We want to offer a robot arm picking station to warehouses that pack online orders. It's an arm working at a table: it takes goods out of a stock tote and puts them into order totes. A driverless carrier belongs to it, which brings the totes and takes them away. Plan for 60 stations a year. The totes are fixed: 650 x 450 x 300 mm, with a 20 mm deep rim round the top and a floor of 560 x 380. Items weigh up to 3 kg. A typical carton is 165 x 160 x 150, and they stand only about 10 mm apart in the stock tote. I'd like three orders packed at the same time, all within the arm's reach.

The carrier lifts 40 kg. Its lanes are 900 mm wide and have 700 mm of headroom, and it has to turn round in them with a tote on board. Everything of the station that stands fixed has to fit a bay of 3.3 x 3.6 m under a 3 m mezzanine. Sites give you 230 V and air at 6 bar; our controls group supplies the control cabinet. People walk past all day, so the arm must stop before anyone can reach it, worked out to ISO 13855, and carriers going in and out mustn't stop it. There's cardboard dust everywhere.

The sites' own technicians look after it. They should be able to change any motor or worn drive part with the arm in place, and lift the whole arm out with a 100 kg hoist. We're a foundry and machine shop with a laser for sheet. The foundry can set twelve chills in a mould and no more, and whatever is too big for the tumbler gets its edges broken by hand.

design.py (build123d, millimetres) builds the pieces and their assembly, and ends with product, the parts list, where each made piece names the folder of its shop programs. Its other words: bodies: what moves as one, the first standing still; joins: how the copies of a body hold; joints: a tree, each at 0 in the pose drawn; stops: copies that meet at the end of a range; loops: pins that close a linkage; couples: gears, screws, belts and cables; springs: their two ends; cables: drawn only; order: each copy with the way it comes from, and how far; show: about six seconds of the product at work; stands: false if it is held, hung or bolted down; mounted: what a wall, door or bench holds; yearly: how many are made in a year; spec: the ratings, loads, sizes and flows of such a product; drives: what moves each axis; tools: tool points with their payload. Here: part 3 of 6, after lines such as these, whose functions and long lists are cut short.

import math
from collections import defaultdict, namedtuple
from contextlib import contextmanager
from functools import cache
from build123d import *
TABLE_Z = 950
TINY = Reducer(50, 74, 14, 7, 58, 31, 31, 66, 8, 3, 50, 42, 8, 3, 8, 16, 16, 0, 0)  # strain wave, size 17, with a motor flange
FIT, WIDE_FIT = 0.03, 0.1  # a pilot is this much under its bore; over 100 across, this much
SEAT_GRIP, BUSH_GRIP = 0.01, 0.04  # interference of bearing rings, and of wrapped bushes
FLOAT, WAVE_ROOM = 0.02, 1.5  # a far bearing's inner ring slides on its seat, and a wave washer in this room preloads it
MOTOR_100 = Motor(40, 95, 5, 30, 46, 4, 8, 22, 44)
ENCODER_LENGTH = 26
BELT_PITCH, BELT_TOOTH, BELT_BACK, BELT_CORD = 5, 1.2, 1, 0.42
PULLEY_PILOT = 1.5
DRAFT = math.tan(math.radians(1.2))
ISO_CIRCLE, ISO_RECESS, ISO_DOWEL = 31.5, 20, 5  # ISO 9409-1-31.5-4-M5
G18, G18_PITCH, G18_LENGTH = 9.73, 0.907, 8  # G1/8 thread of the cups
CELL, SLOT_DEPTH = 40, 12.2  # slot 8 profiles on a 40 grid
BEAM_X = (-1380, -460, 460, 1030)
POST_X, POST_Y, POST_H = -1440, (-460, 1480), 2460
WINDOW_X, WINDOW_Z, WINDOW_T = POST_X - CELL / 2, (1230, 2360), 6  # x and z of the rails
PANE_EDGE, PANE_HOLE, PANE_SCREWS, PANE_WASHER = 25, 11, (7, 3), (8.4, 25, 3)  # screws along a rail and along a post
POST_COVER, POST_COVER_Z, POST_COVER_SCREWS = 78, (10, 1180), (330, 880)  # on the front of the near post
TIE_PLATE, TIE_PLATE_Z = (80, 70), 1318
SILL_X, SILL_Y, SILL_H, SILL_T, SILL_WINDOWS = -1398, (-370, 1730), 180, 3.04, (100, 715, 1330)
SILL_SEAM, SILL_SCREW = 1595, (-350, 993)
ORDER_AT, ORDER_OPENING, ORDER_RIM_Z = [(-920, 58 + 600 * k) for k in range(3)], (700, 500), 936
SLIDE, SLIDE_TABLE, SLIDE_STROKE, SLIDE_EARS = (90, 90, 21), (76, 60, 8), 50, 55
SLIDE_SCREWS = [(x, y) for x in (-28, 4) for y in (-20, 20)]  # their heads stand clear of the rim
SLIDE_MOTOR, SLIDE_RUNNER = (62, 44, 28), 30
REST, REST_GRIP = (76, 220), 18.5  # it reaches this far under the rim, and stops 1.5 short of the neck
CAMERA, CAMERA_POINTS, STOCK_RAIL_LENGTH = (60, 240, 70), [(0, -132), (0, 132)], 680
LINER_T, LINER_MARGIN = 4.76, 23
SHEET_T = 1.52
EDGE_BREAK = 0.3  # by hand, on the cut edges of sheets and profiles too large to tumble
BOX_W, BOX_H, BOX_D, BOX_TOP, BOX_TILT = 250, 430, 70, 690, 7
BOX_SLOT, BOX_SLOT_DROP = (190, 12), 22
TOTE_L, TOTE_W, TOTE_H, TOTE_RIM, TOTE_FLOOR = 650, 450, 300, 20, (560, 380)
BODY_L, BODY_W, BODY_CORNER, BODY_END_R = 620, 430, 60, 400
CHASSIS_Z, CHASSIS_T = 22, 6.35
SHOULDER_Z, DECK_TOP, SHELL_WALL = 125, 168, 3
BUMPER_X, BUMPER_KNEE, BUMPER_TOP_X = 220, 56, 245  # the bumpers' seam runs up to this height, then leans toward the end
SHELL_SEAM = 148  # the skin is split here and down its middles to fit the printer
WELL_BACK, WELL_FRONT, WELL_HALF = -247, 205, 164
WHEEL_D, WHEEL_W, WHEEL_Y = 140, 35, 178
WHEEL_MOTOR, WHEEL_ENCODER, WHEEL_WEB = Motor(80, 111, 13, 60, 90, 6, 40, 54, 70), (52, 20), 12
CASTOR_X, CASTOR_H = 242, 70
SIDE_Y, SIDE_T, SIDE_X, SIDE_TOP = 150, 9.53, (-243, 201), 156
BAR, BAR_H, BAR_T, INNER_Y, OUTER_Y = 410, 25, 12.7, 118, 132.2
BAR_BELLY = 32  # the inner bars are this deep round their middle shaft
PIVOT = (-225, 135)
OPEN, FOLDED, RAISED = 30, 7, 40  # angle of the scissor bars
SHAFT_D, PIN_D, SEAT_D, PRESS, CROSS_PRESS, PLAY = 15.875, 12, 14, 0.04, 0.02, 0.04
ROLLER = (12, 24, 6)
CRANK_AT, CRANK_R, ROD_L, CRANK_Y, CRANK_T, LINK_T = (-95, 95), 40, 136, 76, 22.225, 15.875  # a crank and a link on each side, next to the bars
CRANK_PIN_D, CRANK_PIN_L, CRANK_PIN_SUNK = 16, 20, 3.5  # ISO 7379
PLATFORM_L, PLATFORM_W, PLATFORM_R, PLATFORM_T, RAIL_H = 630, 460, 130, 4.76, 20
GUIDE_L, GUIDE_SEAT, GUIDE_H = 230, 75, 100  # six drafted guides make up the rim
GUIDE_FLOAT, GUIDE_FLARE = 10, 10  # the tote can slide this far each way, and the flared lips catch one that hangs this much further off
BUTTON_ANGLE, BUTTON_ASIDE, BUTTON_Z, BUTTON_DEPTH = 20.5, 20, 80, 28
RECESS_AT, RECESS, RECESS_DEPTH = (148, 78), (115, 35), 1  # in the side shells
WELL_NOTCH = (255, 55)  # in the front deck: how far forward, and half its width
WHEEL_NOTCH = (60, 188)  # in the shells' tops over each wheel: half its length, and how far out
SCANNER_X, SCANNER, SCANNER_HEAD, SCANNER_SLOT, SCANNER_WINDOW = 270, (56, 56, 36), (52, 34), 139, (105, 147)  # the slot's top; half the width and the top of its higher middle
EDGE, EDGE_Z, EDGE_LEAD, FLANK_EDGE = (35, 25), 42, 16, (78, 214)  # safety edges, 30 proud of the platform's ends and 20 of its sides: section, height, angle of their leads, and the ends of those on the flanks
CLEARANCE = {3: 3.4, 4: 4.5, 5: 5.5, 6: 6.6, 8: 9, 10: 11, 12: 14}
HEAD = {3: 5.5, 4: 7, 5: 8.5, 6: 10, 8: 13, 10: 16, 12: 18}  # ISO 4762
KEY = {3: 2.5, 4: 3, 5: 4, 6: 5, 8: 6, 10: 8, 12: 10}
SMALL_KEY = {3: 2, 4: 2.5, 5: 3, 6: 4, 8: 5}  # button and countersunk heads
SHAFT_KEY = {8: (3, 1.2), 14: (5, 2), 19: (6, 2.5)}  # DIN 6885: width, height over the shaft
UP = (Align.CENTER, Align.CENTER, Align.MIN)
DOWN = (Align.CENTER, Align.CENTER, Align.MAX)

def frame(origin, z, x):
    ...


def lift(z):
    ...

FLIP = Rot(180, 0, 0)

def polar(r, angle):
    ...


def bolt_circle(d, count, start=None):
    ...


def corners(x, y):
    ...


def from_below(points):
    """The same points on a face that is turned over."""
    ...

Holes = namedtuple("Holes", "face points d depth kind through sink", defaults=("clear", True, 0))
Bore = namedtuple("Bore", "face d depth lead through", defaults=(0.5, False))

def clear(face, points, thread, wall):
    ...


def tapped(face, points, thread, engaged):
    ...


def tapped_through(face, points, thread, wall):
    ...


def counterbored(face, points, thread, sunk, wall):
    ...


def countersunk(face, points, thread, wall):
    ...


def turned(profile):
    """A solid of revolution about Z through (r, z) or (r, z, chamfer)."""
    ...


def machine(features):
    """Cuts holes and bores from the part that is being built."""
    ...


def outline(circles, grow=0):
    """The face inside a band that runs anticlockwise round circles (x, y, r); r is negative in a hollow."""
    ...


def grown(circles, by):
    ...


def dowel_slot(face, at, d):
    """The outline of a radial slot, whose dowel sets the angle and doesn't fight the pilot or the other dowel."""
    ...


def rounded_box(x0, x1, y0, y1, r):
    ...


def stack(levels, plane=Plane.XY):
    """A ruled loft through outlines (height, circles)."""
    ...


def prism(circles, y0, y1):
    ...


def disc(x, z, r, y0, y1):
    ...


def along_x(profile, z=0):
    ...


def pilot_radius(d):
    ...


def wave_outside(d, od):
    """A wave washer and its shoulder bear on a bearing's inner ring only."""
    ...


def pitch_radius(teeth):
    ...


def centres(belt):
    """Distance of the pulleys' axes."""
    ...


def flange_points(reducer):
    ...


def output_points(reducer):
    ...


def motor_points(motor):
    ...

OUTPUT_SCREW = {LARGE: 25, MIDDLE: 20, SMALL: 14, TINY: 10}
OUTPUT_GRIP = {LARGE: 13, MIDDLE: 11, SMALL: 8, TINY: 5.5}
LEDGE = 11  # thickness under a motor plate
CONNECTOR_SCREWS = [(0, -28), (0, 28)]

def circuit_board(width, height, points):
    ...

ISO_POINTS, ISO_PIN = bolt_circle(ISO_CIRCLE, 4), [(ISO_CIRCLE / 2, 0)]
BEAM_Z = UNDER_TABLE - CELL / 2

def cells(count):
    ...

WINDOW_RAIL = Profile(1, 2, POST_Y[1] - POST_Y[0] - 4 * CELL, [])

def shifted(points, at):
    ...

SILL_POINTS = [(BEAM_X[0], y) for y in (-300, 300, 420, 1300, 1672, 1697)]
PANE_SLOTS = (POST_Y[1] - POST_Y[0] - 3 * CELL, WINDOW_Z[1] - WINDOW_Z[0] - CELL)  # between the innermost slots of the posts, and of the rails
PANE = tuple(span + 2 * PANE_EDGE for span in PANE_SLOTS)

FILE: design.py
PANE_RAIL_POINTS = [[((k / (PANE_SCREWS[0] - 1) - 0.5) * (WINDOW_RAIL.length - 2 * CELL), side * PANE_SLOTS[1] / 2) for k in range(PANE_SCREWS[0])] for side in (-1, 1)]
PANE_POST_POINTS = [(side * PANE_SLOTS[0] / 2, ((k + 1) / (PANE_SCREWS[1] + 1) - 0.5) * PANE_SLOTS[1]) for side in (-1, 1) for k in range(PANE_SCREWS[1])]
PANE_POINTS = [*PANE_RAIL_POINTS[0], *PANE_RAIL_POINTS[1], *PANE_POST_POINTS]


def pane_holes():
    return [Holes(lift(WINDOW_T), PANE_POINTS, PANE_HOLE, WINDOW_T)]


def make_window():
    with BuildPart() as pane:
        Box(*PANE, WINDOW_T, align=UP)
        machine(pane_holes())
    return pane.part


POST_COVER_POINTS, TIE_POINTS = [(x, z) for x in cells(2) for z in POST_COVER_SCREWS], [(x, 0) for x in cells(2)]


def make_post_cover():
    with BuildPart() as sheet:
        with BuildSketch():
            add(outline(rounded_box(-POST_COVER / 2, POST_COVER / 2, *POST_COVER_Z, 3)))
            with Locations(*POST_COVER_POINTS):
                Circle(3, mode=Mode.SUBTRACT)
        extrude(amount=SHEET_T)
        chamfer(sheet.faces().filter_by(Plane.XY).edges(), EDGE_BREAK)
    return sheet.part


def make_tie_plate():
    with BuildPart() as plate:
        with BuildSketch():
            RectangleRounded(*TIE_PLATE, 3)
            with Locations(*TIE_POINTS):
                Circle(3, mode=Mode.SUBTRACT)
        extrude(amount=LINER_T)
    return plate.part


def folded(middle, t, radius, width, plane=Plane.XZ):
    """Sheet bent along its middle line, as wide to both sides of the plane."""
    with BuildPart() as strip:
        with BuildSketch(plane):
            with BuildLine():
                FilletPolyline(*middle, radius=radius + t / 2)
            trace(line_width=t)
        extrude(amount=width / 2, both=True)
    return strip.part


def cut_edges(sheet, t):
    """Where the two sides of a folded sheet meet its cut faces."""
    bend_lines = sheet.faces().filter_by(GeomType.CYLINDER).edges().filter_by(GeomType.LINE)
    return [edge for edge in sheet.edges() - bend_lines if abs(edge.length - t) > 0.01]


BEND_R = 2
SILL_FOOT, SILL_TOP, SILL_R, SILL_CORNER = 36, 300, 3.5, 10
SILL_NOTCH, SILL_NOTCH_DROP = POST_Y[1] - 2 * CELL - 5, 10  # from here to the seam, the top is left off for the far post
SILL_SPANS = {"Sill": (SILL_Y[0], SILL_SEAM - 0.5), "Sill end": (SILL_SEAM + 0.5, SILL_Y[1])}
SILL_WINDOW, SILL_WINDOW_Z = (90, 30), 88


def sill_feet(span):
    return [(x - SILL_X, y) for x, y in SILL_POINTS if span[0] < y < span[1]]


def sill_length(span):
    t = SILL_T
    with BuildPart() as sill:
        add(folded([(SILL_FOOT, t / 2), (t / 2, t / 2), (t / 2, SILL_H - t / 2), (t - SILL_TOP, SILL_H - t / 2)], t, SILL_R, span[1] - span[0], Plane.XZ.offset(-sum(span) / 2)))
        add(block(-SILL_TOP, t + 1, SILL_NOTCH, SILL_SEAM, SILL_H - SILL_NOTCH_DROP, SILL_H + 1), mode=Mode.SUBTRACT)
        fillet(sill.edges().filter_by(Axis.Z).group_by(Axis.X)[0], SILL_CORNER)
        chamfer(cut_edges(sill, t), EDGE_BREAK)
        machine([Holes(lift(t), sill_feet(span), 6, t)])
    return sill.part


def make_sill():
    with BuildPart() as sill:
        add(sill_length(SILL_SPANS["Sill"]))
        with BuildSketch(Plane.YZ):
            with Locations(*[(y, SILL_WINDOW_Z) for y in SILL_WINDOWS]):
                RectangleRounded(*SILL_WINDOW, 2)
            with Locations((SILL_SCREW[0], SILL_SCREW[1] - TABLE_Z)):
                Circle(3)
        extrude(amount=SILL_T, mode=Mode.SUBTRACT)
        chamfer(sill.edges(Select.LAST).filter_by(Plane.YZ), EDGE_BREAK)
    return sill.part


def make_sill_end():
    return sill_length(SILL_SPANS["Sill end"])


BOX_RELIEF = BEND_R + SHEET_T + 1.5
BOX_SCREW_DROP, BOX_SCREW_PITCH = 50, 120
BOX_SCREWS = shifted([(0, 0), polar(BOX_SCREW_PITCH, 180 - BOX_TILT)], (BOX_H / 2 - BOX_SCREW_DROP, 28))  # along the side, and from the face
VALVE_POINTS = corners(70, 40)


def box_slot():
    with BuildSketch() as slot:
        with Locations((0, BOX_H / 2 - BOX_SLOT_DROP)):
            SlotOverall(*BOX_SLOT)
    return slot.sketch


def make_valve_box():
    t = SHEET_T
    with BuildPart() as box:
        for span, width, plane in ((BOX_W, BOX_H, Plane.XZ), (BOX_H, BOX_W, Plane.YZ)):
            u = (span - t) / 2
            add(folded([(-u, BOX_D), (-u, t / 2), (u, t / 2), (u, BOX_D)], t, BEND_R, width - 2 * BOX_RELIEF, plane))
        extrude(box_slot(), amount=t, mode=Mode.SUBTRACT)
        chamfer(cut_edges(box, t), EDGE_BREAK)
        machine([Holes(lift(t), VALVE_POINTS, 4.5, t), Holes(frame((BOX_W / 2 - t, 0, 0), (-1, 0, 0), (0, 1, 0)), [(y, -z) for y, z in BOX_SCREWS], 6, t)])
    return box.part


# ================================================================ carrier
CHASSIS_TOP = CHASSIS_Z + CHASSIS_T
END_X = BODY_L / 2 - BODY_END_R
CORNER = (215, BODY_W / 2 - BODY_CORNER)
BODY_PLAN = [(CORNER[0], -CORNER[1], BODY_CORNER), (END_X, 0, BODY_END_R), (*CORNER, BODY_CORNER), (-CORNER[0], CORNER[1], BODY_CORNER), (-END_X, 0, BODY_END_R), (-CORNER[0], -CORNER[1], BODY_CORNER)]
SHELL_LEVELS = [(CHASSIS_TOP, 0), (SHOULDER_Z, 0), (150, -8), (DECK_TOP, -28)]
SIDE_SCREWS_X = (-215, -165, -115, -65, 60, 180)
SHELL_POINTS, BUMPER_POINTS, NOSE_POINT = [(95, 205), (205, 204)], [(252, 186), (295, 72)], (252, 141)
NOSE_POST = 11  # a deck stands on two posts behind its scanner's field
SHELL_RIBS = (66, 193)
BRIDGE_T, BRIDGE_W, BRIDGE_LEG, BRIDGE_FOOT = 3.04, 64, 56, 92
BRIDGE_POINTS, CASTOR_POINTS = [(-18, -80), (18, -80), (-18, 80), (18, 80)], corners(24, 24)
BATTERY_AT, BATTERY, BATTERY_POINTS = (116, 0), (136, 230, 88), corners(50, 127)  # it goes in from below
# The code reader looks down the axis that the carrier turns about, from 100 over the floor: through the chassis it sees 82 x 115 of it
READER, READER_Z, READER_WINDOW, READER_POINTS = (66, 66, 40), 100, (64, 96), [(-39, 0), (39, 0)]
READER_FACE = frame((-READER[0] / 2, 0, READER_Z + READER[2] / 2), (1, 0, 0), (0, 1, 0))
READER_BRACKET_W, READER_HEEL, READER_FEET = 94, -66, [(-54, -30), (-54, 30)]
CONTACT_AT, CONTACT_POINTS = (-171, 0), [(0, -135), (0, 135)]
SCANNER_POINTS = [(x, y) for x in (4, 26) for y in (-40, 40)]  # on the castor's bridge
BRACKET_H, BRACKET_FOOT, BRACKET_T, BRACKET_W = 127, 88.9, 12.7, 108  # a length of angle
GEAR_Y, GEAR_D, GEAR_PILOT, LIFT_MOTOR = 56, 114, 80, (-90, 9)  # the lift's gearbox: its faces, its sizes, and its motor from its axis
BRACKET_SCREWS = [(u, v) for u in (-44, 0, 44) for v in (26, 76)]  # along the foot, and from its heel
BRACKET_FEET = [(CRANK_AT[0] + u, side * (GEAR_Y + v)) for u, v in BRACKET_SCREWS for side in (1, -1)]
GEAR_POINTS, CRANK_POINTS, WHEEL_GEAR_POINTS = bolt_circle(98, 8), bolt_circle(46, 8), motor_points(WHEEL_MOTOR)
POD_X, POD_Z, POD_POINTS, POD_BOX = 140, 75, corners(45, 22), (80, 52, 36)
CABLE_PORTS, PORT_D = [(-215, 92), (-62, 105), (62, 105)], 26
POWER_BOARD, POWER_BOARD_AT, POWER_BOARD_POINTS = (120, 80), (138, 79), corners(54, 34)
# Units on the chassis: place, size, screws
FORE_AND_AFT, ATHWART = [(-40, 0), (40, 0)], [(0, -30), (0, 30)]
UNITS = {
    "Safety controller": ((-200, 121), (68, 48, 45), FORE_AND_AFT),
    "Converter": ((-200, -121), (68, 48, 30), FORE_AND_AFT),
    "Contactor": ((228, -128), (36, 48, 50), ATHWART),
    "Junction box": ((228, 128), (36, 48, 24), ATHWART),
}


def quadrants(points):
    return [(sx * x, sy * y) for x, y in points for sx in (1, -1) for sy in (1, -1)]


def side_feet():
    return [(x, side * (SIDE_Y + SIDE_T / 2)) for x in SIDE_SCREWS_X for side in (1, -1)]


def chassis_holes():
    top, under = lift(CHASSIS_T), lambda points: [(x, -y) for x, y in points]
    return [
        countersunk(FLIP, side_feet(), 5, CHASSIS_T),
        countersunk(FLIP, under(BRACKET_FEET), 6, CHASSIS_T),
        Holes(top, quadrants(SHELL_POINTS + BUMPER_POINTS), 4, CHASSIS_T),
        tapped_through(top, [*shifted(BRIDGE_POINTS, (CASTOR_X, 0)), *shifted(BRIDGE_POINTS, (-CASTOR_X, 0)), *shifted(BATTERY_POINTS, BATTERY_AT)], 5, CHASSIS_T),
        tapped_through(top, [*[hole for at, _, points in UNITS.values() for hole in shifted(points, at)], *shifted(CONTACT_POINTS, CONTACT_AT), *READER_FEET], 4, CHASSIS_T),
    ]

def make_chassis():
    with BuildPart() as plate:
        with BuildSketch():
            add(outline(BODY_PLAN, 2))
            with Locations((0, WHEEL_Y + 22), (0, -WHEEL_Y - 22)):
                RectangleRounded(WHEEL_D - 10, 60, 6, mode=Mode.SUBTRACT)
            with Locations((CASTOR_X, 0), (-CASTOR_X, 0)):
                Circle(52, mode=Mode.SUBTRACT)
            with Locations(BATTERY_AT):
                RectangleRounded(BATTERY[0] + 2, BATTERY[1] + 2, 4, mode=Mode.SUBTRACT)
            RectangleRounded(*READER_WINDOW, 6, mode=Mode.SUBTRACT)
            with Locations(CONTACT_AT):
                Circle(10, mode=Mode.SUBTRACT)  # for the charging lead
        extrude(amount=CHASSIS_T)
        chamfer(plate.faces().filter_by(Plane.XY).edges(), EDGE_BREAK)
        machine(chassis_holes())
    return plate.part


def slider_x(angle):
    return PIVOT[0] + BAR * math.cos(math.radians(angle))


def scissor_centre(angle):
    return shifted([polar(BAR / 2, angle)], PIVOT)[0]


def crank_angle(angle):
    """Where the crank stands, from forward to up, when the bars stand at this angle."""
    x, z = (a - b for a, b in zip(scissor_centre(angle), CRANK_AT))
    reach = math.hypot(x, z)
    return math.degrees(math.atan2(z, x) + math.acos((reach**2 + CRANK_R**2 - ROD_L**2) / (2 * reach * CRANK_R)))


CRANK_PIN = shifted([polar(CRANK_R, crank_angle(OPEN))], CRANK_AT)[0]
TRACK = (slider_x(RAISED) - 5, slider_x(FOLDED) + 1.5, ROLLER[1] + 0.2)  # leaves room up to both dead centres of the crank


def roller_track(z):
    with BuildSketch() as track:
        with Locations(((TRACK[0] + TRACK[1]) / 2, z)):
            SlotCenterToCenter(TRACK[1] - TRACK[0], TRACK[2])
    return track.sketch


def side_holes():
    face, foot = lift(SIDE_T), frame((0, CHASSIS_TOP, SIDE_T / 2), (0, -1, 0), (1, 0, 0))
    return [
        *seats(SIDE_T, [PIVOT], SEAT_D),
        Bore(face * Pos(0, WHEEL_D / 2), WHEEL_MOTOR.pilot, SIDE_T, through=True),
        clear(face * Pos(0, WHEEL_D / 2), WHEEL_GEAR_POINTS, WHEEL_MOTOR.thread, SIDE_T),
        tapped_through(face, shifted(POD_POINTS, (POD_X, POD_Z)) + shifted(POD_POINTS, (-POD_X, POD_Z)) + shifted(POWER_BOARD_POINTS, POWER_BOARD_AT), 3, SIDE_T),
        *[Bore(face * Pos(*at), PORT_D, SIDE_T, 0, True) for at in (*CABLE_PORTS, CRANK_PIN)],  # for cables, and for the crank pin and its driver
        tapped(foot, [(x, 0) for x in SIDE_SCREWS_X], 5, 10),
    ]


def make_side_frame():
    with BuildPart() as plate:
        with BuildSketch():
            add(outline(rounded_box(*SIDE_X, CHASSIS_TOP, SIDE_TOP, 4)))
            add(roller_track(PIVOT[1]), mode=Mode.SUBTRACT)
        extrude(amount=SIDE_T)
        machine(side_holes())
    return plate.part


RAIL_SCREWS_X = (-190, -20, 60)


def rail_holes():
    return [*seats(SIDE_T, [(PIVOT[0], 0)], SEAT_D), tapped(frame((0, RAIL_H, SIDE_T / 2), (0, 1, 0), (1, 0, 0)), [(x, 0) for x in RAIL_SCREWS_X], 5, 11.5)]


def make_platform_rail():
    with BuildPart() as plate:
        with BuildSketch():
            add(outline(rounded_box(*SIDE_X, -RAIL_H, RAIL_H, 4)))
            add(roller_track(0), mode=Mode.SUBTRACT)
        extrude(amount=SIDE_T)
        machine(rail_holes())
    return plate.part


def seats(t, points, d):
    """Reamed seats through a plate, with a lead-in on both sides."""
    return [bore for x, y in points for bore in (Bore(Pos(x, y, t), d, t, through=True), Bore(FLIP * Pos(x, -y), d, 1))]


def bar_holes(inner):
    return seats(BAR_T, [(0, 0)], SEAT_D) + seats(BAR_T, [(BAR / 2, 0), (BAR, 0)], PIN_D if inner else SEAT_D)


def scissor_bar(inner):
    with BuildPart() as bar:
        with BuildSketch():
            if inner:
                add(outline([(0, 0, BAR_H / 2), (BAR / 2, 0, BAR_BELLY / 2), (BAR, 0, BAR_H / 2), (BAR / 2, 0, BAR_BELLY / 2)]))
            else:
                with Locations((BAR / 2, 0)):
                    SlotCenterToCenter(BAR, BAR_H)
        extrude(amount=BAR_T)
        machine(bar_holes(inner))
    return bar.part


def make_inner_bar():
    return scissor_bar(True)


def make_outer_bar():
    return scissor_bar(False)


TRAY_X, TRAY_HALF, TRAY_TOP, TRAY_BOTTOM, TRAY_HOLE = (-18, 428), INNER_Y - 0.5, 15, -13, SHAFT_D + 0.3
TRAY_SLOT = (TRACK[0] - PIVOT[0], TRACK[1] - PIVOT[0])


def tray_cutouts():
    """In both flanges: a hole for the rear knee's shaft and a slot for the front knee's."""
    with BuildSketch(Plane.XZ) as cutouts:
        Circle(TRAY_HOLE / 2)
        with Locations((sum(TRAY_SLOT) / 2, 0)):
            SlotCenterToCenter(TRAY_SLOT[1] - TRAY_SLOT[0], TRAY_HOLE)
    return cutouts.sketch


def make_middle_tray():
    y, z = TRAY_HALF - SHEET_T / 2, TRAY_TOP - SHEET_T / 2
    with BuildPart() as tray:
        add(folded([(-y, TRAY_BOTTOM), (-y, z), (y, z), (y, TRAY_BOTTOM)], SHEET_T, BEND_R, TRAY_X[1] - TRAY_X[0], Plane.YZ.offset(sum(TRAY_X) / 2)))
        extrude(tray_cutouts(), amount=INNER_Y, both=True, mode=Mode.SUBTRACT)
        chamfer(cut_edges(tray, SHEET_T), EDGE_BREAK)
    return tray.part


ROLLER_Y = SIDE_Y + 2
CROSS_CLIP_Y, ROLLER_CLIP_Y = OUTER_Y + BAR_T + 0.4, ROLLER_Y + ROLLER[2]
CLIP_GROOVE = (11.5, 1.1)  # DIN 471, 12 x 1


PIVOT_FLANGE_Y = SIDE_Y - 1.4  # the bushes' flanges take the side load


def shaft_end(steps, clip=None):
    """One end of a scissor shaft from its shoulder outward: steps (from y, diameter), then the circlip's groove."""
    points, r = [], SHAFT_D / 2
    for y, d in steps:
        points += [(r, y, 0.3) if abs(r - d / 2) > 0.5 else (r, y - 1), (d / 2, y)]
        r = d / 2
    groove = [(r, clip), (CLIP_GROOVE[0] / 2, clip), (CLIP_GROOVE[0] / 2, clip + CLIP_GROOVE[1]), (r, clip + CLIP_GROOVE[1])] if clip else []
    end = clip + 3.2 if clip else SIDE_Y + SIDE_T
    return [*points, *groove, (r, end, 0.6), (0, end)]


CROSS_SHAFT = shaft_end([(INNER_Y, PIN_D + CROSS_PRESS), (INNER_Y + BAR_T + 0.5, PIN_D - PLAY)], CROSS_CLIP_Y)
INNER_SHAFT, OUTER_SHAFT = (shaft_end([(y, SEAT_D + PRESS), (ROLLER_Y, PIN_D + SEAT_GRIP)], ROLLER_CLIP_Y) for y in (INNER_Y, OUTER_Y))
INNER_PIVOT, OUTER_PIVOT = (shaft_end([(y, SEAT_D + PRESS), (PIVOT_FLANGE_Y, PIN_D - PLAY)]) for y in (INNER_Y, OUTER_Y))


def both_ends(end):
    return [(r, -z, *rest) for r, z, *rest in end[::-1]] + end


def make_cross_shaft():
    return turned(both_ends(CROSS_SHAFT))


def make_inner_shaft():
    return turned(both_ends(INNER_SHAFT))


def make_outer_shaft():
    return turned(both_ends(OUTER_SHAFT))


def make_inner_pivot():
    return turned(both_ends(INNER_PIVOT))


def make_outer_pivot():
    return turned(both_ends(OUTER_PIVOT))


CRANK_GRIP, CRANK_DOWEL = CRANK_T - 8.5, (-27, 0)  # the dowels keep both cranks in step
CRANK_DOWEL_SUNK = 5  # in the lift drive's output
CRANK_SLOT, CRANK_SLOT_DEPTH = dowel_slot(FLIP, CRANK_DOWEL, ISO_DOWEL), 6


def crank_holes():
    face, pin_at = lift(CRANK_T), [(CRANK_R, 0)]
    return [
        Bore(face, 20, CRANK_T, through=True),
        *counterbored(face, CRANK_POINTS, 8, CRANK_T - CRANK_GRIP, CRANK_T),
        Holes(face, pin_at, CRANK_PIN_D, CRANK_PIN_SUNK, "spot", False),
        tapped_through(face * lift(-CRANK_PIN_SUNK), pin_at, 12, CRANK_T - CRANK_PIN_SUNK),
    ]


def make_crank():
    with BuildPart() as crank:
        extrude(outline([(0, 0, 34), (CRANK_R, 0, 15)]), amount=CRANK_T)
        extrude(CRANK_SLOT, amount=-CRANK_SLOT_DEPTH, mode=Mode.SUBTRACT)
        machine(crank_holes())
    return crank.part


def link_holes():
    return [Bore(Pos(x, 0, LINK_T), 18, LINK_T, through=True) for x in (0, ROD_L)]


def make_lift_link():
    with BuildPart() as link:
        extrude(outline([(0, 0, 14), (ROD_L, 0, 14)]), amount=LINK_T)
        machine(link_holes())
    return link.part


BRACKET_BACK = frame((0, CRANK_AT[1] - CHASSIS_TOP, 0), (-1, 0, 0), (0, 1, 0))


def bracket_holes():
    sole = frame((0, 0, 0), (0, -1, 0), (1, 0, 0))
    return [Bore(BRACKET_BACK, GEAR_PILOT, BRACKET_T, through=True), clear(BRACKET_BACK, GEAR_POINTS, 6, BRACKET_T), tapped_through(sole, [(v, u) for u, v in BRACKET_SCREWS], 6, BRACKET_T)]


def make_lift_bracket():
    with BuildPart() as bracket:
        with BuildSketch():
            Rectangle(BRACKET_FOOT, BRACKET_T, align=(Align.MIN, Align.MIN))
            Rectangle(BRACKET_T, BRACKET_H, align=(Align.MIN, Align.MIN))
        extrude(amount=BRACKET_W / 2, both=True)
        machine(bracket_holes())
    return bracket.part


BRIDGE_H, BRIDGE_R = CASTOR_H - CHASSIS_TOP, 3


def bridge_threads():
    return [tapped_through(lift(BRIDGE_H + BRIDGE_T), SCANNER_POINTS, 3, BRIDGE_T)]


def make_castor_bridge():
    t = BRIDGE_T
    half = [(BRIDGE_LEG + t / 2, BRIDGE_H + t / 2), (BRIDGE_LEG + t / 2, t / 2), (BRIDGE_FOOT, t / 2)]
    with BuildPart() as bridge:
        add(folded([(-y, z) for y, z in half[::-1]] + half, t, BRIDGE_R, BRIDGE_W, Plane.YZ))
        machine([Holes(lift(t), BRIDGE_POINTS, 6, t), Holes(lift(BRIDGE_H + t), CASTOR_POINTS, 6, t), *bridge_threads()])
    return bridge.part


READER_BRACKET_H = READER_Z + READER[2] - CHASSIS_TOP


def reader_threads():
    return [tapped_through(lift(-CHASSIS_TOP) * READER_FACE, READER_POINTS, 4, BRIDGE_T)]


def make_reader_bracket():
    t = BRIDGE_T
    x = -(READER[0] + t) / 2
    with BuildPart() as bracket:
        add(folded([(READER_HEEL, t / 2), (x, t / 2), (x, READER_BRACKET_H)], t, BRIDGE_R, READER_BRACKET_W))
        machine([clear(lift(t), READER_FEET, 4, t), *reader_threads()])
    return bracket.part


@cache
def body_mass():
    return stack([(z, grown(BODY_PLAN, by)) for z, by in SHELL_LEVELS])


@cache
def body_shell():
    """The carrier's skin, from which its shells and bumpers are cut."""
    inside = [(CHASSIS_TOP - 1, -SHELL_WALL), (SHOULDER_Z - 0.5, -SHELL_WALL), (148.5, -10.7), (DECK_TOP - SHELL_WALL, -29.2)]
    with BuildPart() as shell:
        add(body_mass())
        add(stack([(z, grown(BODY_PLAN, by)) for z, by in inside]), mode=Mode.SUBTRACT)
    return shell.part


def block(x0, x1, y0, y1, z0, z1):
    return Solid.make_box(x1 - x0, y1 - y0, z1 - z0, Plane((x0, y0, z0)))


def screw_bosses(points, z, height, reach):
    """Bosses for 3.5 tapping screws from below, each with a web out to the skin."""
    with BuildPart() as bosses:
        for (x, y), angle in zip(points, reach):
            with BuildSketch(Plane.XY.offset(z)):
                with Locations(Pos(x, y) * Rot(0, 0, angle) * Pos(10, 0)):
                    SlotCenterToCenter(20, 9)
            extrude(amount=height)
        add(body_mass(), mode=Mode.INTERSECT)
        machine([Holes(lift(z) * FLIP, [(x, -y) for x, y in points], 2.8, 13, "spot", False)])
    return bosses.part


def bumper_zone(gap=0):
    """What the black bumpers take of the skin."""
    with BuildPart() as zone:
        with BuildSketch(Plane.XZ):
            Polygon((BUMPER_X + gap, 0), (320, 0), (320, SHOULDER_Z), (BUMPER_TOP_X + gap, SHOULDER_Z), (BUMPER_X + gap, BUMPER_KNEE), align=None)
        extrude(amount=-230)
    return zone.part


def side_shell():
    with BuildPart() as shell:
        add(body_shell())
        add(block(0.15, 320, SHELL_SEAM + 0.3, 230, 0, 200), mode=Mode.INTERSECT)
        add(bumper_zone(), mode=Mode.SUBTRACT)
        add(block(BUMPER_TOP_X, 320, 0, 230, SHOULDER_Z - 1, SCANNER_SLOT), mode=Mode.SUBTRACT)
        add(block(-1, -WELL_BACK, 0, WELL_HALF, SHOULDER_Z + 1, 200), mode=Mode.SUBTRACT)
        extrude(outline(rounded_box(-WHEEL_NOTCH[0], WHEEL_NOTCH[0], 0, WHEEL_NOTCH[1], 8)), amount=200, mode=Mode.SUBTRACT)
        add(disc(0, WHEEL_D / 2, WHEEL_D / 2 + 5, WHEEL_Y - 5, 230), mode=Mode.SUBTRACT)
        with BuildSketch(Plane.XZ.offset(-BODY_W / 2)):
            with Locations(RECESS_AT):
                RectangleRounded(*RECESS, 8)
        extrude(amount=RECESS_DEPTH, mode=Mode.SUBTRACT)
        add(screw_bosses(SHELL_POINTS, CHASSIS_TOP, 18, (90, 90)))
        for x in SHELL_RIBS:
            add(body_mass() & block(x, x + SHELL_WALL, SIDE_Y + SIDE_T + 0.3, 230, SHOULDER_Z + 3, SIDE_TOP - 2))  # bears on the side frame
    return shell.part


def make_left_side_shell():
    return side_shell()


def make_right_side_shell():
    return mirror(side_shell(), Plane.XZ)


def button_seat(side):
    return Pos(END_X, 0, BUTTON_Z) * Rot(0, 0, side * BUTTON_ANGLE) * frame((BODY_END_R + 0.5, side * BUTTON_ASIDE, 0), (1, 0, 0), (0, 0, 1))


def edge_lead_seat(side):
    return Pos(END_X, 0, EDGE_Z) * Rot(0, 0, side * EDGE_LEAD) * frame((BODY_END_R + 0.1, 0, 0), (1, 0, 0), (0, 0, 1))


def bumper():
    with BuildPart() as skin:
        add(body_shell())
        add(screw_bosses(BUMPER_POINTS, CHASSIS_TOP, 18, (40, 11)))
        add(body_mass() & block(BUMPER_TOP_X + 1, 320, NOSE_POINT[1] - 22, 230, SHOULDER_Z - 4, SHOULDER_Z))
        add(bumper_zone(0.3) & block(0, 320, 0.15, 230, 0, SHOULDER_Z), mode=Mode.INTERSECT)
        with Locations(button_seat(1)):
            Cylinder(17, 5, align=DOWN)
        machine([Holes(button_seat(1), [(0, 0)], 22.4, 5), Holes(lift(SHOULDER_Z), [NOSE_POINT], 4, 4), Holes(edge_lead_seat(1), [(0, 0)], 6, SHELL_WALL + 0.1)])
    return skin.part


def make_left_bumper():
    return bumper()


def make_right_bumper():
    return mirror(bumper(), Plane.XZ)


def end_deck(start, notch=None):
    posts = [NOSE_POINT, *from_below([NOSE_POINT])]
    with BuildPart() as deck:
        add(body_shell())
        add(block(start, 320, -SHELL_SEAM, SHELL_SEAM, SCANNER_SLOT, 200), mode=Mode.INTERSECT)
        for x, y in posts:
            add(body_mass() & Solid.make_cylinder(NOSE_POST / 2, DECK_TOP - 1 - SHOULDER_Z, Plane((x, y, SHOULDER_Z))))
            add(body_mass() & block(x, 320, y - SHELL_WALL / 2, y + SHELL_WALL / 2, SCANNER_SLOT + 1, DECK_TOP - 2))
        machine([Holes(lift(SHOULDER_Z) * FLIP, posts, 2.8, 13, "spot", False)])
        add(block(SCANNER_X, 320, -SCANNER_WINDOW[0], SCANNER_WINDOW[0], 0, SCANNER_WINDOW[1]), mode=Mode.SUBTRACT)
        if notch:
            extrude(outline(rounded_box(0, notch[0], -notch[1], notch[1], 8)), amount=200, mode=Mode.SUBTRACT)
    return deck.part


def make_front_deck():
    return end_deck(WELL_FRONT, WELL_NOTCH)


def make_rear_deck():
    return end_deck(-WELL_BACK)


# The guides stand round the tote's floor: y points outward.
GUIDE_PLACES = [
    *[Pos(x, side * TOTE_FLOOR[1] / 2) * Rot(0, 0, 90 - 90 * side) for side in (1, -1) for x in (-GUIDE_L / 2 - 1, GUIDE_L / 2 + 1)],
    *[Pos(side * TOTE_FLOOR[0] / 2, 0) * Rot(0, 0, -90 * side) for side in (1, -1)],
]
PILLAR_W, GUIDE_WALL, GUIDE_WINDOW = 42, 3, 52
GUIDE_POINTS = [(side * (GUIDE_L - PILLAR_W) / 2, -9) for side in (1, -1)]
GUIDE_BACK, GUIDE_LIP = GUIDE_FLOAT + GUIDE_FLARE + 10, GUIDE_FLOAT + GUIDE_FLARE
GUIDE_FILLET, GUIDE_ROUND, GUIDE_CREST = GUIDE_WALL / 2, 4, 4.5  # inside and outside a corner of the wall; the lip's solid top
GUIDE_OUTSIDE = [(-28, 0), (GUIDE_BACK, 0), (GUIDE_BACK - 3, GUIDE_H), (GUIDE_LIP, GUIDE_H), (GUIDE_FLOAT, GUIDE_SEAT), (-24, GUIDE_SEAT)]
GUIDE_INSIDE = [
    (-25, 0), (GUIDE_BACK - GUIDE_WALL, 0), (GUIDE_BACK - 5.9, GUIDE_H - GUIDE_CREST), (GUIDE_LIP + 1.4, GUIDE_H - GUIDE_CREST), (GUIDE_FLOAT + 2, GUIDE_SEAT - GUIDE_WALL), (-21.2, GUIDE_SEAT - GUIDE_WALL),
]


def guide_body(side_view, half, corner, knee):
    """A drafted block with rounded corners; its knee is where the seat meets the lip."""
    with BuildPart() as body:
        with BuildSketch(Plane.YZ) as side_sketch:
            Polygon(*side_view, align=None)
            fillet(side_sketch.vertices().sort_by_distance(side_view[4])[0], knee)
        extrude(amount=half, both=True)
        for side in (1, -1):
            split(bisect_by=Plane((side * half, 0, 0), z_dir=(side, 0, 2 * DRAFT)), keep=Keep.BOTTOM)
        smooth = body.faces().filter_by(GeomType.CYLINDER).edges().filter_by(Axis.X)
        fillet(body.edges() - body.edges().group_by(Axis.Z)[0] - smooth, corner)
    return body.part


def guide_window():
    half = GUIDE_L / 2 - PILLAR_W
    return prism([(half - 3, -10, 6), (half - 9, GUIDE_WINDOW - 6, 6), (9 - half, GUIDE_WINDOW - 6, 6), (3 - half, -10, 6)], -2 * GUIDE_BACK, 2 * GUIDE_BACK)


def guide_room():
    """The hollow round the screws' wells, and their holes."""
    with BuildPart() as room:
        add(guide_body(GUIDE_INSIDE, GUIDE_L / 2 - GUIDE_WALL, GUIDE_FILLET, GUIDE_ROUND))
        with Locations(*GUIDE_POINTS):
            Cone(6.2, 7.4, GUIDE_SEAT, align=UP, mode=Mode.SUBTRACT)
        fillet(room.edges(Select.LAST).filter_by(GeomType.CIRCLE).group_by(Axis.Z)[-1], GUIDE_FILLET)
        with Locations(*GUIDE_POINTS):
            Cylinder(CLEARANCE[4] / 2, GUIDE_WALL, align=UP)
    return room.part


def make_tote_guide():
    with BuildPart() as guide:
        add(guide_body(GUIDE_OUTSIDE, GUIDE_L / 2, GUIDE_ROUND, GUIDE_FILLET))
        add([guide_room(), guide_window()], mode=Mode.SUBTRACT)
        with Locations(*[(x, y, GUIDE_WALL) for x, y in GUIDE_POINTS]):
            Cone(4, 5.2, GUIDE_SEAT - GUIDE_WALL, align=UP, mode=Mode.SUBTRACT)
    return guide.part


RAIL_POINTS = [(x, side * (SIDE_Y + SIDE_T / 2)) for x in RAIL_SCREWS_X for side in (1, -1)]
PLATFORM_GUIDE_POINTS = [tuple((place * Pos(*point)).position)[:2] for place in GUIDE_PLACES for point in GUIDE_POINTS]


def platform_holes():
    return [countersunk(lift(PLATFORM_T), RAIL_POINTS, 5, PLATFORM_T), tapped_through(lift(PLATFORM_T), PLATFORM_GUIDE_POINTS, 4, PLATFORM_T)]


def make_platform():
    with BuildPart() as plate:
        with BuildSketch():
            RectangleRounded(PLATFORM_L, PLATFORM_W, PLATFORM_R)
        extrude(amount=PLATFORM_T)
        chamfer(plate.faces().filter_by(Plane.XY).edges(), EDGE_BREAK)
        machine(platform_holes())
    return plate.part


POWER_PLUGS = {"plus": (42, -24), "contactor": (46, -6), "drives": (42, 16), "minus": (-36, 12), "wheel amplifier": (-4, 26), "lift amplifier": (-4, 2), "controller": (-44, -6), "converter": (-30, -30)}


def make_power_board():
    return circuit_board(*POWER_BOARD, POWER_BOARD_POINTS)


# ================================================================ bought parts
def socket_head(profile, key, top, depth):
    with BuildPart() as screw:
        add(turned(profile))
        with BuildSketch(Plane.XY.offset(top)):
            RegularPolygon(key / 2, 6, major_radius=False)
        extrude(amount=-depth, mode=Mode.SUBTRACT)
    return screw.part


def cap_screw(m, length):
    return socket_head([(0, -length), (m / 2, -length), (m / 2, 0), (HEAD[m] / 2, 0), (HEAD[m] / 2, m, m / 10), (0, m)], KEY[m], m, 0.55 * m)


def button_screw(m, length):
    return socket_head([(0, -length), (m / 2, -length), (m / 2, 0), (0.95 * m, 0), (0.95 * m, 0.08 * m), (0.75 * m, 0.36 * m), (0.4 * m, 0.55 * m), (0, 0.55 * m)], SMALL_KEY[m], 0.55 * m, 0.4 * m)


def countersunk_screw(m, length):
    return socket_head([(0, -length), (m / 2, -length), (m / 2, -0.62 * m), (1.12 * m, 0), (0, 0)], SMALL_KEY[m], 0, 0.4 * m)


def tapping_screw(d, length):
    return socket_head([(0, -length), (0.35, -length), (d / 2, 2.8 - length), (d / 2, 0), (3.3, 0), (3.3, 2.9, 1.1), (0, 2.9)], 2.5, 2.9, 1.6)


def set_screw(m, length):
    return socket_head([(0, -length), (m / 2, -length, 0.6), (m / 2, 0), (0, 0)], m / 2, 0, m / 2)


def shoulder_screw(d, length, m, thread):
    r = d / 2 - 0.02
    return socket_head([(0, -length - thread), (m / 2, -length - thread), (m / 2, -length), (r, -length), (r, 0), (0.75 * d + 0.5, 0), (0.75 * d + 0.5, 0.67 * d, 0.5), (0, 0.67 * d)], d / 2, 0.67 * d, d / 3)


def ring(inner, outer, height):
    return turned([(inner / 2, 0), (outer / 2, 0), (outer / 2, height), (inner / 2, height)])


def pin(d, length):
    r = (d + 0.01) / 2  # m6
    return turned([(0, 0), (r, 0, 0.4), (r, length, 0.4), (0, length)])


def spring_pin(d, length):
    """As it sits in its hole; z = 0 is its outer end."""
    with BuildPart() as tube:
        add(turned([(0.3 * d, -length), (d / 2 + 0.02, -length, 0.3), (d / 2 + 0.02, 0, 0.3), (0.3 * d, 0)]))
        Box(d, 0.3, length, align=(Align.MIN, Align.CENTER, Align.MAX), mode=Mode.SUBTRACT)
    return tube.part


def wave_washer(d, od, t=0.4):
    """Three waves, whose crests press on the ring at z = 0 and on the shoulder."""
    rise = (WAVE_ROOM + 0.2 - t) / 2
    rims = [Edge.make_spline([Vector(*polar(r, a), (WAVE_ROOM - t) / 2 + rise * math.cos(math.radians(3 * a))) for a in range(0, 360, 15)], periodic=True) for r in (d / 2 + 0.3, wave_outside(d, od) / 2)]
    return Solid.extrude(Face.make_surface_from_curves(*rims), (0, 0, t))


def loom_connector():
    """M20 x 1.5 through a wall, with the keyed plug on top."""
    return turned([(0, -LEDGE), (10, -LEDGE), (10, 0), (11.5, 0), (11.5, 5), (10, 5), (10, 16, 1), (0, 16)])


def inner_ring(d, od, width):
    """With its row of balls as a ridge"""
    land, ridge = (d + 0.42 * (od - d)) / 2, 0.1 * (od - d)
    balls = [(land, 0.35 * width), (land + ridge, 0.35 * width), (land + ridge, 0.65 * width), (land, 0.65 * width)]
    return turned([(d / 2, 0, 0.3), (land, 0), *balls, (land, width), (d / 2, width, 0.3)])


def outer_ring(d, od, width):
    land, ridge = (d + 0.42 * (od - d)) / 2 + 0.2, 0.1 * (od - d)
    race = [(land, 0.65 * width + 0.05), (land + ridge, 0.65 * width + 0.05), (land + ridge, 0.35 * width - 0.05), (land, 0.35 * width - 0.05)]
    return turned([(land, 0), (od / 2, 0, 0.3), (od / 2, width, 0.3), (land, width), *race])


def gland():
    """M20 x 1.5, for a 20 mm conduit."""
    with BuildPart() as body:
        with BuildSketch():
            RegularPolygon(12, 6, major_radius=False)
        extrude(amount=6)
        add(turned([(0, -9), (10, -9), (10, 0), (12, 0), (12, 28, 1.5), (0, 28)]))
        add(turned([(0, -9), (7.5, -9), (7.5, 10), (10.1, 10), (10.1, 28), (0, 28)]), mode=Mode.SUBTRACT)
    return body.part


def flanged_bush(length):
    return turned([(PIN_D / 2, -1), (10, -1), (10, 0), ((SEAT_D + BUSH_GRIP) / 2, 0), ((SEAT_D + BUSH_GRIP) / 2, length - 1, 0.3), (PIN_D / 2, length - 1)])


def grommet():
    r = PORT_D / 2
    return turned([(r - 2, -1.5, 0.5), (r + 1.5, -1.5, 0.5), (r + 1.5, 0), (r, 0), (r, SIDE_T), (r + 1.5, SIDE_T), (r + 1.5, SIDE_T + 1.5, 0.5), (r - 2, SIDE_T + 1.5, 0.5)])


def circlip():
    with BuildPart() as clip:
        with BuildSketch():
            with Locations((-0.5, 0)):
                Circle(7.5)
            with Locations((7.2, 0)):
                RectangleRounded(3.6, 7.4, 1.5)
            Circle(CLIP_GROOVE[0] / 2, mode=Mode.SUBTRACT)
            with Locations((8, 0)):
                Rectangle(6, 1, mode=Mode.SUBTRACT)
        extrude(amount=1)
    return clip.part


def standoff(length):
    """Hexagon, M3 stud below and M3 thread above."""
    with BuildPart() as post:
        with BuildSketch():
            RegularPolygon(2.75, 6, major_radius=False)
        extrude(amount=length)
        Cylinder(1.5, 5, align=DOWN)
        with Locations((0, 0, length)):
            Cylinder(1.5, 6, align=DOWN, mode=Mode.SUBTRACT)
    return post.part


def slot_nut(m):
    """z = 0 is the profile's face, the slot runs along X."""
    half = [(3.9, -3.1), (3.9, -4.3), (6.75, -4.3), (6.75, -8.3), (4.6, -10.7)]
    with BuildPart() as nut:
        with BuildSketch(Plane.YZ):
            Polygon(*[(-u, v) for u, v in half], *half[::-1], align=None)
        extrude(amount=11, both=True)
        Cylinder(m / 2, 12, align=DOWN, mode=Mode.SUBTRACT)
    return nut.part


FOOT_THREAD = (16, 56)


def levelling_foot():
    return turned([(0, 0), (20, 0), (20, 3.6), (7, 11), (7, FOOT_THREAD[0]), *[(4, z) for z in FOOT_THREAD], (0, FOOT_THREAD[1])])


LUG_T, LUG_END = 1.3, (17, 0, 2.2)


def earth_lug():
    with BuildPart() as lug:
        with BuildSketch():
            add(outline([(0, 0, 6), (LUG_END[0] - 3, 0, 2)]))
            Circle(2.65, mode=Mode.SUBTRACT)
        extrude(amount=LUG_T)
        add(along_x([(0, 8), (2.1, 8), (2.1, LUG_END[0]), (0, LUG_END[0])], LUG_END[2]))
    return lug.part


def contact_washer(inner, outer, height):
    """Its teeth cut through the anodising."""
    with BuildPart() as washer:
        add(ring(inner, outer, height))
        with PolarLocations(outer / 2, 12):
            Box(3, 1.6, height, align=UP, mode=Mode.SUBTRACT)
    return washer.part


SLIDE_FLANGE, SLIDE_TOP = 4, ORDER_RIM_Z - LINER_T - BEAM_Z
SLIDE_BED = SLIDE_TOP - SLIDE_TABLE[2]
REST_X = ORDER_AT[0][0] - TOTE_L / 2 + REST_GRIP - REST[0] / 2 - BEAM_X[0] - CELL / 2  # its middle, from the beam's face
SLIDE_FLOOR, SLIDE_HEEL = SLIDE_BED - SLIDE[2], REST_X - SLIDE_TABLE[0] / 2
SLIDE_FACE, SLIDE_POINTS = frame((SLIDE_FLANGE, 0, 0), (1, 0, 0), (0, 1, 0)), [(-SLIDE_EARS, 0), (SLIDE_EARS, 0)]
SLIDE_THREADS = Holes(Pos(REST_X, 0, SLIDE_TOP), SLIDE_SCREWS, 5, 7, "spot", False)


def slide_runner(x0, x1, play=0.0):
    """The table's guide, whose ends are its stops"""
    with BuildPart() as runner:
        add(block(x0, x1, -15 - play, 15 + play, SLIDE_BED - 6 - play, SLIDE_BED))
        add(block(x0, x1, -22 - play, 22 + play, SLIDE_BED - 13 - play, SLIDE_BED - 6 + play))
    return runner.part


def slide_case():
    """x runs out from the beam's face, and z = 0 is the beam's slot. Its motor is folded back under it."""
    with BuildPart() as case:
        add(block(0, SLIDE[0], -SLIDE[1] / 2, SLIDE[1] / 2, SLIDE_FLOOR, SLIDE_BED))
        add(block(0, SLIDE_FLANGE, -SLIDE_EARS - 8, SLIDE_EARS + 8, SLIDE_FLOOR, SLIDE_TOP))
        add(block(SLIDE[0] - SLIDE_MOTOR[0], SLIDE[0], -SLIDE_MOTOR[1] / 2, SLIDE_MOTOR[1] / 2, SLIDE_FLOOR - SLIDE_MOTOR[2], SLIDE_FLOOR))
        add(slide_runner(SLIDE_HEEL - SLIDE_STROKE, SLIDE_HEEL + SLIDE_RUNNER, 0.05), mode=Mode.SUBTRACT)
        machine([clear(SLIDE_FACE, SLIDE_POINTS, 5, SLIDE_FLANGE)])
    return case.part


def slide_table():
    with BuildPart() as table:
        with Locations((REST_X, 0, SLIDE_BED)):
            Box(*SLIDE_TABLE, align=UP)
        add(slide_runner(SLIDE_HEEL, SLIDE_HEEL + SLIDE_RUNNER))
        machine([SLIDE_THREADS])
    return table.part


def camera():
    """Two lenses, and the projector between them."""
    with BuildPart() as unit:
        add(eared_box(CAMERA, CAMERA_POINTS, 5))
        machine([Holes(lift(CAMERA[2]), [(0, y) for y in (-95, 0, 95)], 30, 3, "spot", False)])
    return unit.part


def hexagon_nut(flats, m, height, collar=0):
    with BuildPart() as nut:
        with BuildSketch():
            RegularPolygon(flats / 2, 6, major_radius=False)
        extrude(amount=height)
        Cylinder(0.44 * flats, height + collar, align=UP)
        Cylinder(m / 2, height + collar, align=UP, mode=Mode.SUBTRACT)
    return nut.part


def input_points(r):
    return bolt_circle(r.in_circle, 4)


def reducer_threads(r):
    """Tapped holes of housing, output and input."""
    motor = [Holes(lift(r.end) * Rot(0, 0, 90), motor_points(MOTOR_100), 4, 8, "spot", False)] if r is TINY else []
    output = [Holes(FLIP, output_points(r), r.out_thread, OUTPUT_SCREW[r] - OUTPUT_GRIP[r] + 2, "spot", False)]
    return motor, output, [] if r is TINY else [Holes(lift(r.length), input_points(r), r.in_thread, 8, "spot", False)]


def reducer_housing(r):
    body, room, top = pilot_radius(r.body), r.out_d / 2 + 0.3, r.seat + r.flange
    rear = [(15, r.end), (15, r.end - 3), (r.shaft / 2 + 0.3, r.end - 3)] if r is TINY else [(r.in_d / 2 + 0.3, r.end), (r.in_d / 2 + 0.3, r.end - 9.3), (r.shaft / 2 + 0.3, r.end - 9.3)]
    with BuildPart() as housing:
        add(turned([(room, 4.5), (body, 4.5, 0.8), (body, r.seat), (r.od / 2, r.seat), (r.od / 2, top), (body, top), (body, r.end, 0.8), *rear, (r.shaft / 2 + 0.3, r.seat - 1.7), (room, r.seat - 1.7)]))
        machine([clear(lift(top), flange_points(r), r.thread, r.flange)._replace(depth=r.flange - 0.5), *reducer_threads(r)[0]])
    return housing.part


def reducer_output(r):
    with BuildPart() as output:
        add(turned([(r.shaft / 2 + 0.3, 0), ((r.out_d - FIT) / 2, 0, 0.5), ((r.out_d - FIT) / 2, r.seat - 2), (r.shaft / 2 + 0.3, r.seat - 2)]))
        machine(reducer_threads(r)[1])
    return output.part


def keyway(shaft, z0, z1, play=0.0):
    width, height = SHAFT_KEY[shaft]
    return block(0, shaft / 2 + height + play, -width / 2, width / 2, z0, z1)

def reducer_input(r):
    with BuildPart() as shaft:
        if r is TINY:
            tip = r.end - MOTOR_100.shaft_length
            add(turned([(1.7, tip - 3), (r.shaft / 2, tip - 3), (r.shaft / 2, r.end - 3.5), (r.bore / 2, r.end - 3.5), (r.bore / 2, tip), (1.7, tip)]))
            add(keyway(r.bore, tip, r.end, 0.1), mode=Mode.SUBTRACT)
        else:
            add(turned([(r.bore / 2, 1), (r.shaft / 2, 1), (r.shaft / 2, r.end - 9), ((r.in_d - FIT) / 2, r.end - 9), ((r.in_d - FIT) / 2, r.length), (r.bore / 2, r.length)]))
            machine(reducer_threads(r)[2])
    return shaft.part


def motor_section(m, grow=0):
    """The frame's square, with its corners relieved for the screws."""
    notch = m.circle / 2 / math.sqrt(2) - HEAD[m.thread] / 2 - 0.6
    with BuildSketch() as section:
        Rectangle(m.frame + grow, m.frame + grow)
        with Locations(*corners(notch + 15, notch + 15)):
            RectangleRounded(30, 30, HEAD[m.thread] / 2, mode=Mode.SUBTRACT)
    return section.sketch


def motor_socket(m):
    return Solid.make_cylinder(6, m.frame / 2 + (4 if m is MOTOR_100 else 0), Plane((0, 0, -m.socket), z_dir=(1, 0, 0)))


def brake_length(m):
    return round(0.19 * m.length)


def motor_case(m):
    with BuildPart() as case:
        with BuildSketch():
            RectangleRounded(m.frame, m.frame, 5)
        extrude(amount=-m.flange)
        extrude(motor_section(m), amount=-(m.length - ENCODER_LENGTH - brake_length(m)))
        Cylinder((m.pilot - FIT) / 2, 2.5, align=UP)
        if m is MOTOR_100:
            add(motor_socket(m))
        machine([clear(lift(0), motor_points(m), m.thread, m.flange), Holes(lift(2.5), [(0, 0)], m.shaft + 0.1, 33, "spot", False)])
    return case.part


def motor_brake(m):
    with BuildPart() as brake:
        extrude(Plane.XY.offset(ENCODER_LENGTH - m.length) * motor_section(m, -1), amount=brake_length(m))
    return brake.part


def motor_encoder(m):
    with BuildPart() as cap:
        with Locations((0, 0, -m.length)):
            Cylinder(m.frame / 2 - 5, ENCODER_LENGTH, align=UP)
        fillet(cap.edges().sort_by(Axis.Z)[0], 3)
        if m is not MOTOR_100:
            add(motor_socket(m))
    return cap.part


SHAFT_END_THREAD = Holes(lift(MOTOR_100.shaft_length), [(0, 0)], 3, 7, "spot", False)


def motor_shaft(m):
    with BuildPart() as shaft:
        add(turned([(0, -30), (m.shaft / 2 - 0.005, -30), (m.shaft / 2 - 0.005, m.shaft_length, 0.5), (0, m.shaft_length)]))
        add(keyway(m.shaft, 6, m.shaft_length - 1))
        if m is MOTOR_100:
            machine([SHAFT_END_THREAD])
    return shaft.part


def toothed(teeth):
    r = pitch_radius(teeth) - BELT_CORD
    with BuildSketch() as wheel:
        Circle(r)
        with PolarLocations(r, teeth):
            Polygon((0.3, 1.65), (-BELT_TOOTH - 0.15, 1), (-BELT_TOOTH - 0.15, -1), (0.3, -1.65), align=None, mode=Mode.SUBTRACT)
    return wheel.sketch


PULLEY_HUB = {14: 28, 19: 36}


def pulley_screw_seat(belt, shaft):
    """The set screw bears on the key; z = 0 is the belt's middle."""
    return frame((shaft / 2 + SHAFT_KEY[shaft][1] + 5, 0, -(belt.width + 4 + belt.hub) / 2), (1, 0, 0), (0, 0, 1))


def motor_pulley(belt, shaft):
    half = (belt.width + 1) / 2
    with BuildPart() as pulley:
        extrude(toothed(belt.small), amount=half, both=True)
        with Locations((0, 0, half), (0, 0, -half - 1.5)):
            Cylinder(pitch_radius(belt.small) + 2, 1.5, align=UP)
        with Locations((0, 0, -half - 1.5)):
            Cylinder(PULLEY_HUB[shaft] / 2, belt.hub, align=DOWN)
        Cylinder(shaft / 2, 60, mode=Mode.SUBTRACT)
        add(keyway(shaft, -30, 30, 0.1), mode=Mode.SUBTRACT)
        machine([Holes(pulley_screw_seat(belt, shaft) * lift(3), [(0, 0)], 4, 8)])
    return pulley.part


def pulley_grip(belt, r):
    return belt.width + 1 - PULLEY_PILOT - r.in_thread - 1


def reducer_pulley(belt, r):
    """z = 0 is the reducer's input end."""
    grip = pulley_grip(belt, r)
    with BuildPart() as pulley:
        extrude(Plane.XY.offset(-PULLEY_PILOT) * toothed(belt.large), amount=belt.width + 1)
        Cylinder(r.in_d / 2, PULLEY_PILOT, align=DOWN, mode=Mode.SUBTRACT)
        Cylinder(r.bore / 2, 60, mode=Mode.SUBTRACT)
        with Locations((0, 0, grip)):
            Cylinder((r.in_circle + HEAD[r.in_thread] + 1) / 2, 10, align=UP, mode=Mode.SUBTRACT)
        machine([clear(lift(grip), input_points(r), r.in_thread, grip)])
    return pulley.part


def belt_run(belt):
    """Pitch radii, lean of the straight runs, and their length."""
    r1, r2 = pitch_radius(belt.large), pitch_radius(belt.small)
    lean = math.asin((r1 - r2) / centres(belt))
    return r1, r2, lean, centres(belt) * math.cos(lean)


def pulley_phases(belt):
    """How the reducer's and the motor's pulley are turned to meet the belt's teeth."""
    r1, r2, lean, run = belt_run(belt)
    return math.degrees(math.pi / 2 - lean + BELT_PITCH / 2 / r1), math.degrees(math.pi / 2 - lean - (BELT_PITCH / 2 - run) % BELT_PITCH / r2)


def timing_belt(belt):
    r1, r2, lean, run = belt_run(belt)
    wrap = r2 * (math.pi - 2 * lean)

    def point(s, out):
        if s < run:
            return (r1 + out) * math.sin(lean) + s * math.cos(lean), (r1 + out) * math.cos(lean) - s * math.sin(lean)
        if s < run + wrap:
            x, y = polar(r2 + out, math.degrees(math.pi / 2 - lean - (s - run) / r2))
            return centres(belt) + x, y
        if s < 2 * run + wrap:
            x, y = point(2 * run + wrap - s - 1e-9, out)
            return x, -y
        return polar(r1 + out, math.degrees(lean - math.pi / 2 - (s - 2 * run - wrap) / r1))

    tooth = [(-1.3, 0), (-0.9, BELT_TOOTH), (0.9, BELT_TOOTH), (1.3, 0)]
    with BuildPart() as band:
        with BuildSketch():
            add(outline([(0, 0, r1), (centres(belt), 0, r2)], BELT_BACK - BELT_CORD))
            Polygon(*[point((k + 0.5) * BELT_PITCH + u, -BELT_CORD - depth) for k in range(belt.teeth) for u, depth in tooth][::-1], align=None, mode=Mode.SUBTRACT)
        extrude(amount=belt.width / 2, both=True)
    return band.part


def eared_box(size, points, thread, ear=3):
    """A unit in a case that stands on z = 0, with a flange for its screws."""
    with BuildPart() as unit:
        with BuildSketch():
            RectangleRounded(max(size[0], 2 * max(x for x, _ in points) + 2.5 * thread), max(size[1], 2 * max(y for _, y in points) + 2.5 * thread), 2)
        extrude(amount=ear)
        with BuildSketch():
            RectangleRounded(size[0], size[1], 3)
        extrude(amount=size[2])
        machine([clear(lift(ear), points, thread, ear)])
    return unit.part


def base_connector():
    with BuildPart() as connector:
        add(eared_box((29, 44, 24), CONNECTOR_SCREWS, 4))
        Box(21, 41, 12, align=DOWN)
        with Locations((0, 0, 24)):
            Box(23, 38, 14, align=DOWN, mode=Mode.SUBTRACT)
        with Locations((11.5, 15, 24)):
            Box(6, 4, 14, align=DOWN)  # keys the plug
    return connector.part


VALVE_H = 46


def valve_terminal():
    with BuildPart() as valves:
        Box(160, 100, 20, align=UP)
        with Locations((-45, 0, 0), (0, 0, 0), (45, 0, 0)):
            Box(30, 96, VALVE_H, align=UP)
        machine([Holes(FLIP, VALVE_POINTS, 4, 10, "spot", False)])
    return valves.part


CUP_NUT, CUP_NECK, CUP_BARB = 12, 9.4, 12


def cup_fitting():
    """G1/8 inside; the cup's neck snaps behind the barb."""
    with BuildPart() as fitting:
        with BuildSketch():
            RegularPolygon(7, 6, major_radius=False)
        extrude(amount=CUP_NUT)
        with Locations((0, 0, CUP_NUT)):
            add(turned([(0, 0), (4, 0), (4, CUP_NECK), (CUP_BARB / 2, CUP_NECK), (CUP_BARB / 2, CUP_NECK + 0.8), (3.5, CUP_NECK + 3.6), (0, CUP_NECK + 3.6)]))
        Cylinder(2, CUP_NUT + CUP_NECK + 3.6, align=UP, mode=Mode.SUBTRACT)
        Cylinder(G18 / 2, G18_LENGTH + 1.5, align=UP, mode=Mode.SUBTRACT)
    return fitting.part


def bellows_cup(d, height, folds):
    step, wall = (height - 7) / (2 * folds + 1), 2.4
    outer = [(9, 0), (9, 7), *[(0.46 * d if k % 2 else 0.3 * d, 7 + k * step) for k in range(1, 2 * folds + 1)], (d / 2, height)]
    with BuildPart() as cup:
        with BuildSketch(Plane.XZ) as section:
            Polygon((3.85, 0), *outer, (d / 2 - 1.5, height), *[(r - 1.6 * wall, z) for r, z in outer[-2:1:-1]], (CUP_BARB / 2 + 0.5, CUP_NECK), (3.85, CUP_NECK), align=None)
            fillet([v for v in section.vertices() if 7 + step - 0.1 < v.Y < height - 0.1], 1.5)
        revolve(axis=Axis.Z)
    return cup.part


def push_in_fitting():
    with BuildPart() as fitting:
        with BuildSketch():
            RegularPolygon(6, 6, major_radius=False)
        extrude(amount=4)
        add(turned([(0, -4), (2.5, -4), (2.5, 0), (5.9, 0), (5.9, 16.5), (4.5, 16.5), (4.5, 19), (0, 19)]))
        add(turned([(0, -4), (1.25, -4), (1.25, 2), (3, 2), (3, 19), (0, 19)]), mode=Mode.SUBTRACT)
    return fitting.part


def tote():
    neck = (TOTE_L - 2 * TOTE_RIM, TOTE_W - 2 * TOTE_RIM)

    def plan(size, grow=0):
        return grown(rounded_box(-size[0] / 2, size[0] / 2, -size[1] / 2, size[1] / 2, 14), grow)

    with BuildPart() as box:
        add(stack([(0, plan(TOTE_FLOOR)), (TOTE_H - TOTE_RIM, plan(neck))]))
        extrude(Plane.XY.offset(TOTE_H - TOTE_RIM) * outline(plan((TOTE_L, TOTE_W))), amount=TOTE_RIM)
        with Locations(*[(0, y, 40) for y in (-165, -125, -60, 60, 125, 165)]):
            Box(neck[0] - 2, 4, TOTE_H - 50, align=UP)
        add(stack([(4, plan(TOTE_FLOOR, -3)), (TOTE_H - TOTE_RIM, plan(neck, -3)), (TOTE_H + 1, plan(neck, -2))]), mode=Mode.SUBTRACT)
        with Locations((TOTE_L / 2, 0, TOTE_H), (-TOTE_L / 2, 0, TOTE_H)):
            Box(16, 130, 16, mode=Mode.SUBTRACT)
    return box.part


def carton(size):
    with BuildPart() as box:
        Box(*size, align=UP)
    return box.part


WHEEL_FACE = WHEEL_Y + WHEEL_W - SIDE_Y  # from the drive's flange
WHEEL_SEAT, WHEEL_NOSE = WHEEL_FACE - 4, WHEEL_FACE - WHEEL_WEB - 2
WHEEL_DRIVE_THREADS = Holes(lift(0), WHEEL_GEAR_POINTS, WHEEL_MOTOR.thread, WHEEL_MOTOR.flange, "spot", False)
WHEEL_THREADS = Holes(lift(WHEEL_MOTOR.shaft_length), ISO_POINTS, 5, 10, "spot", False)
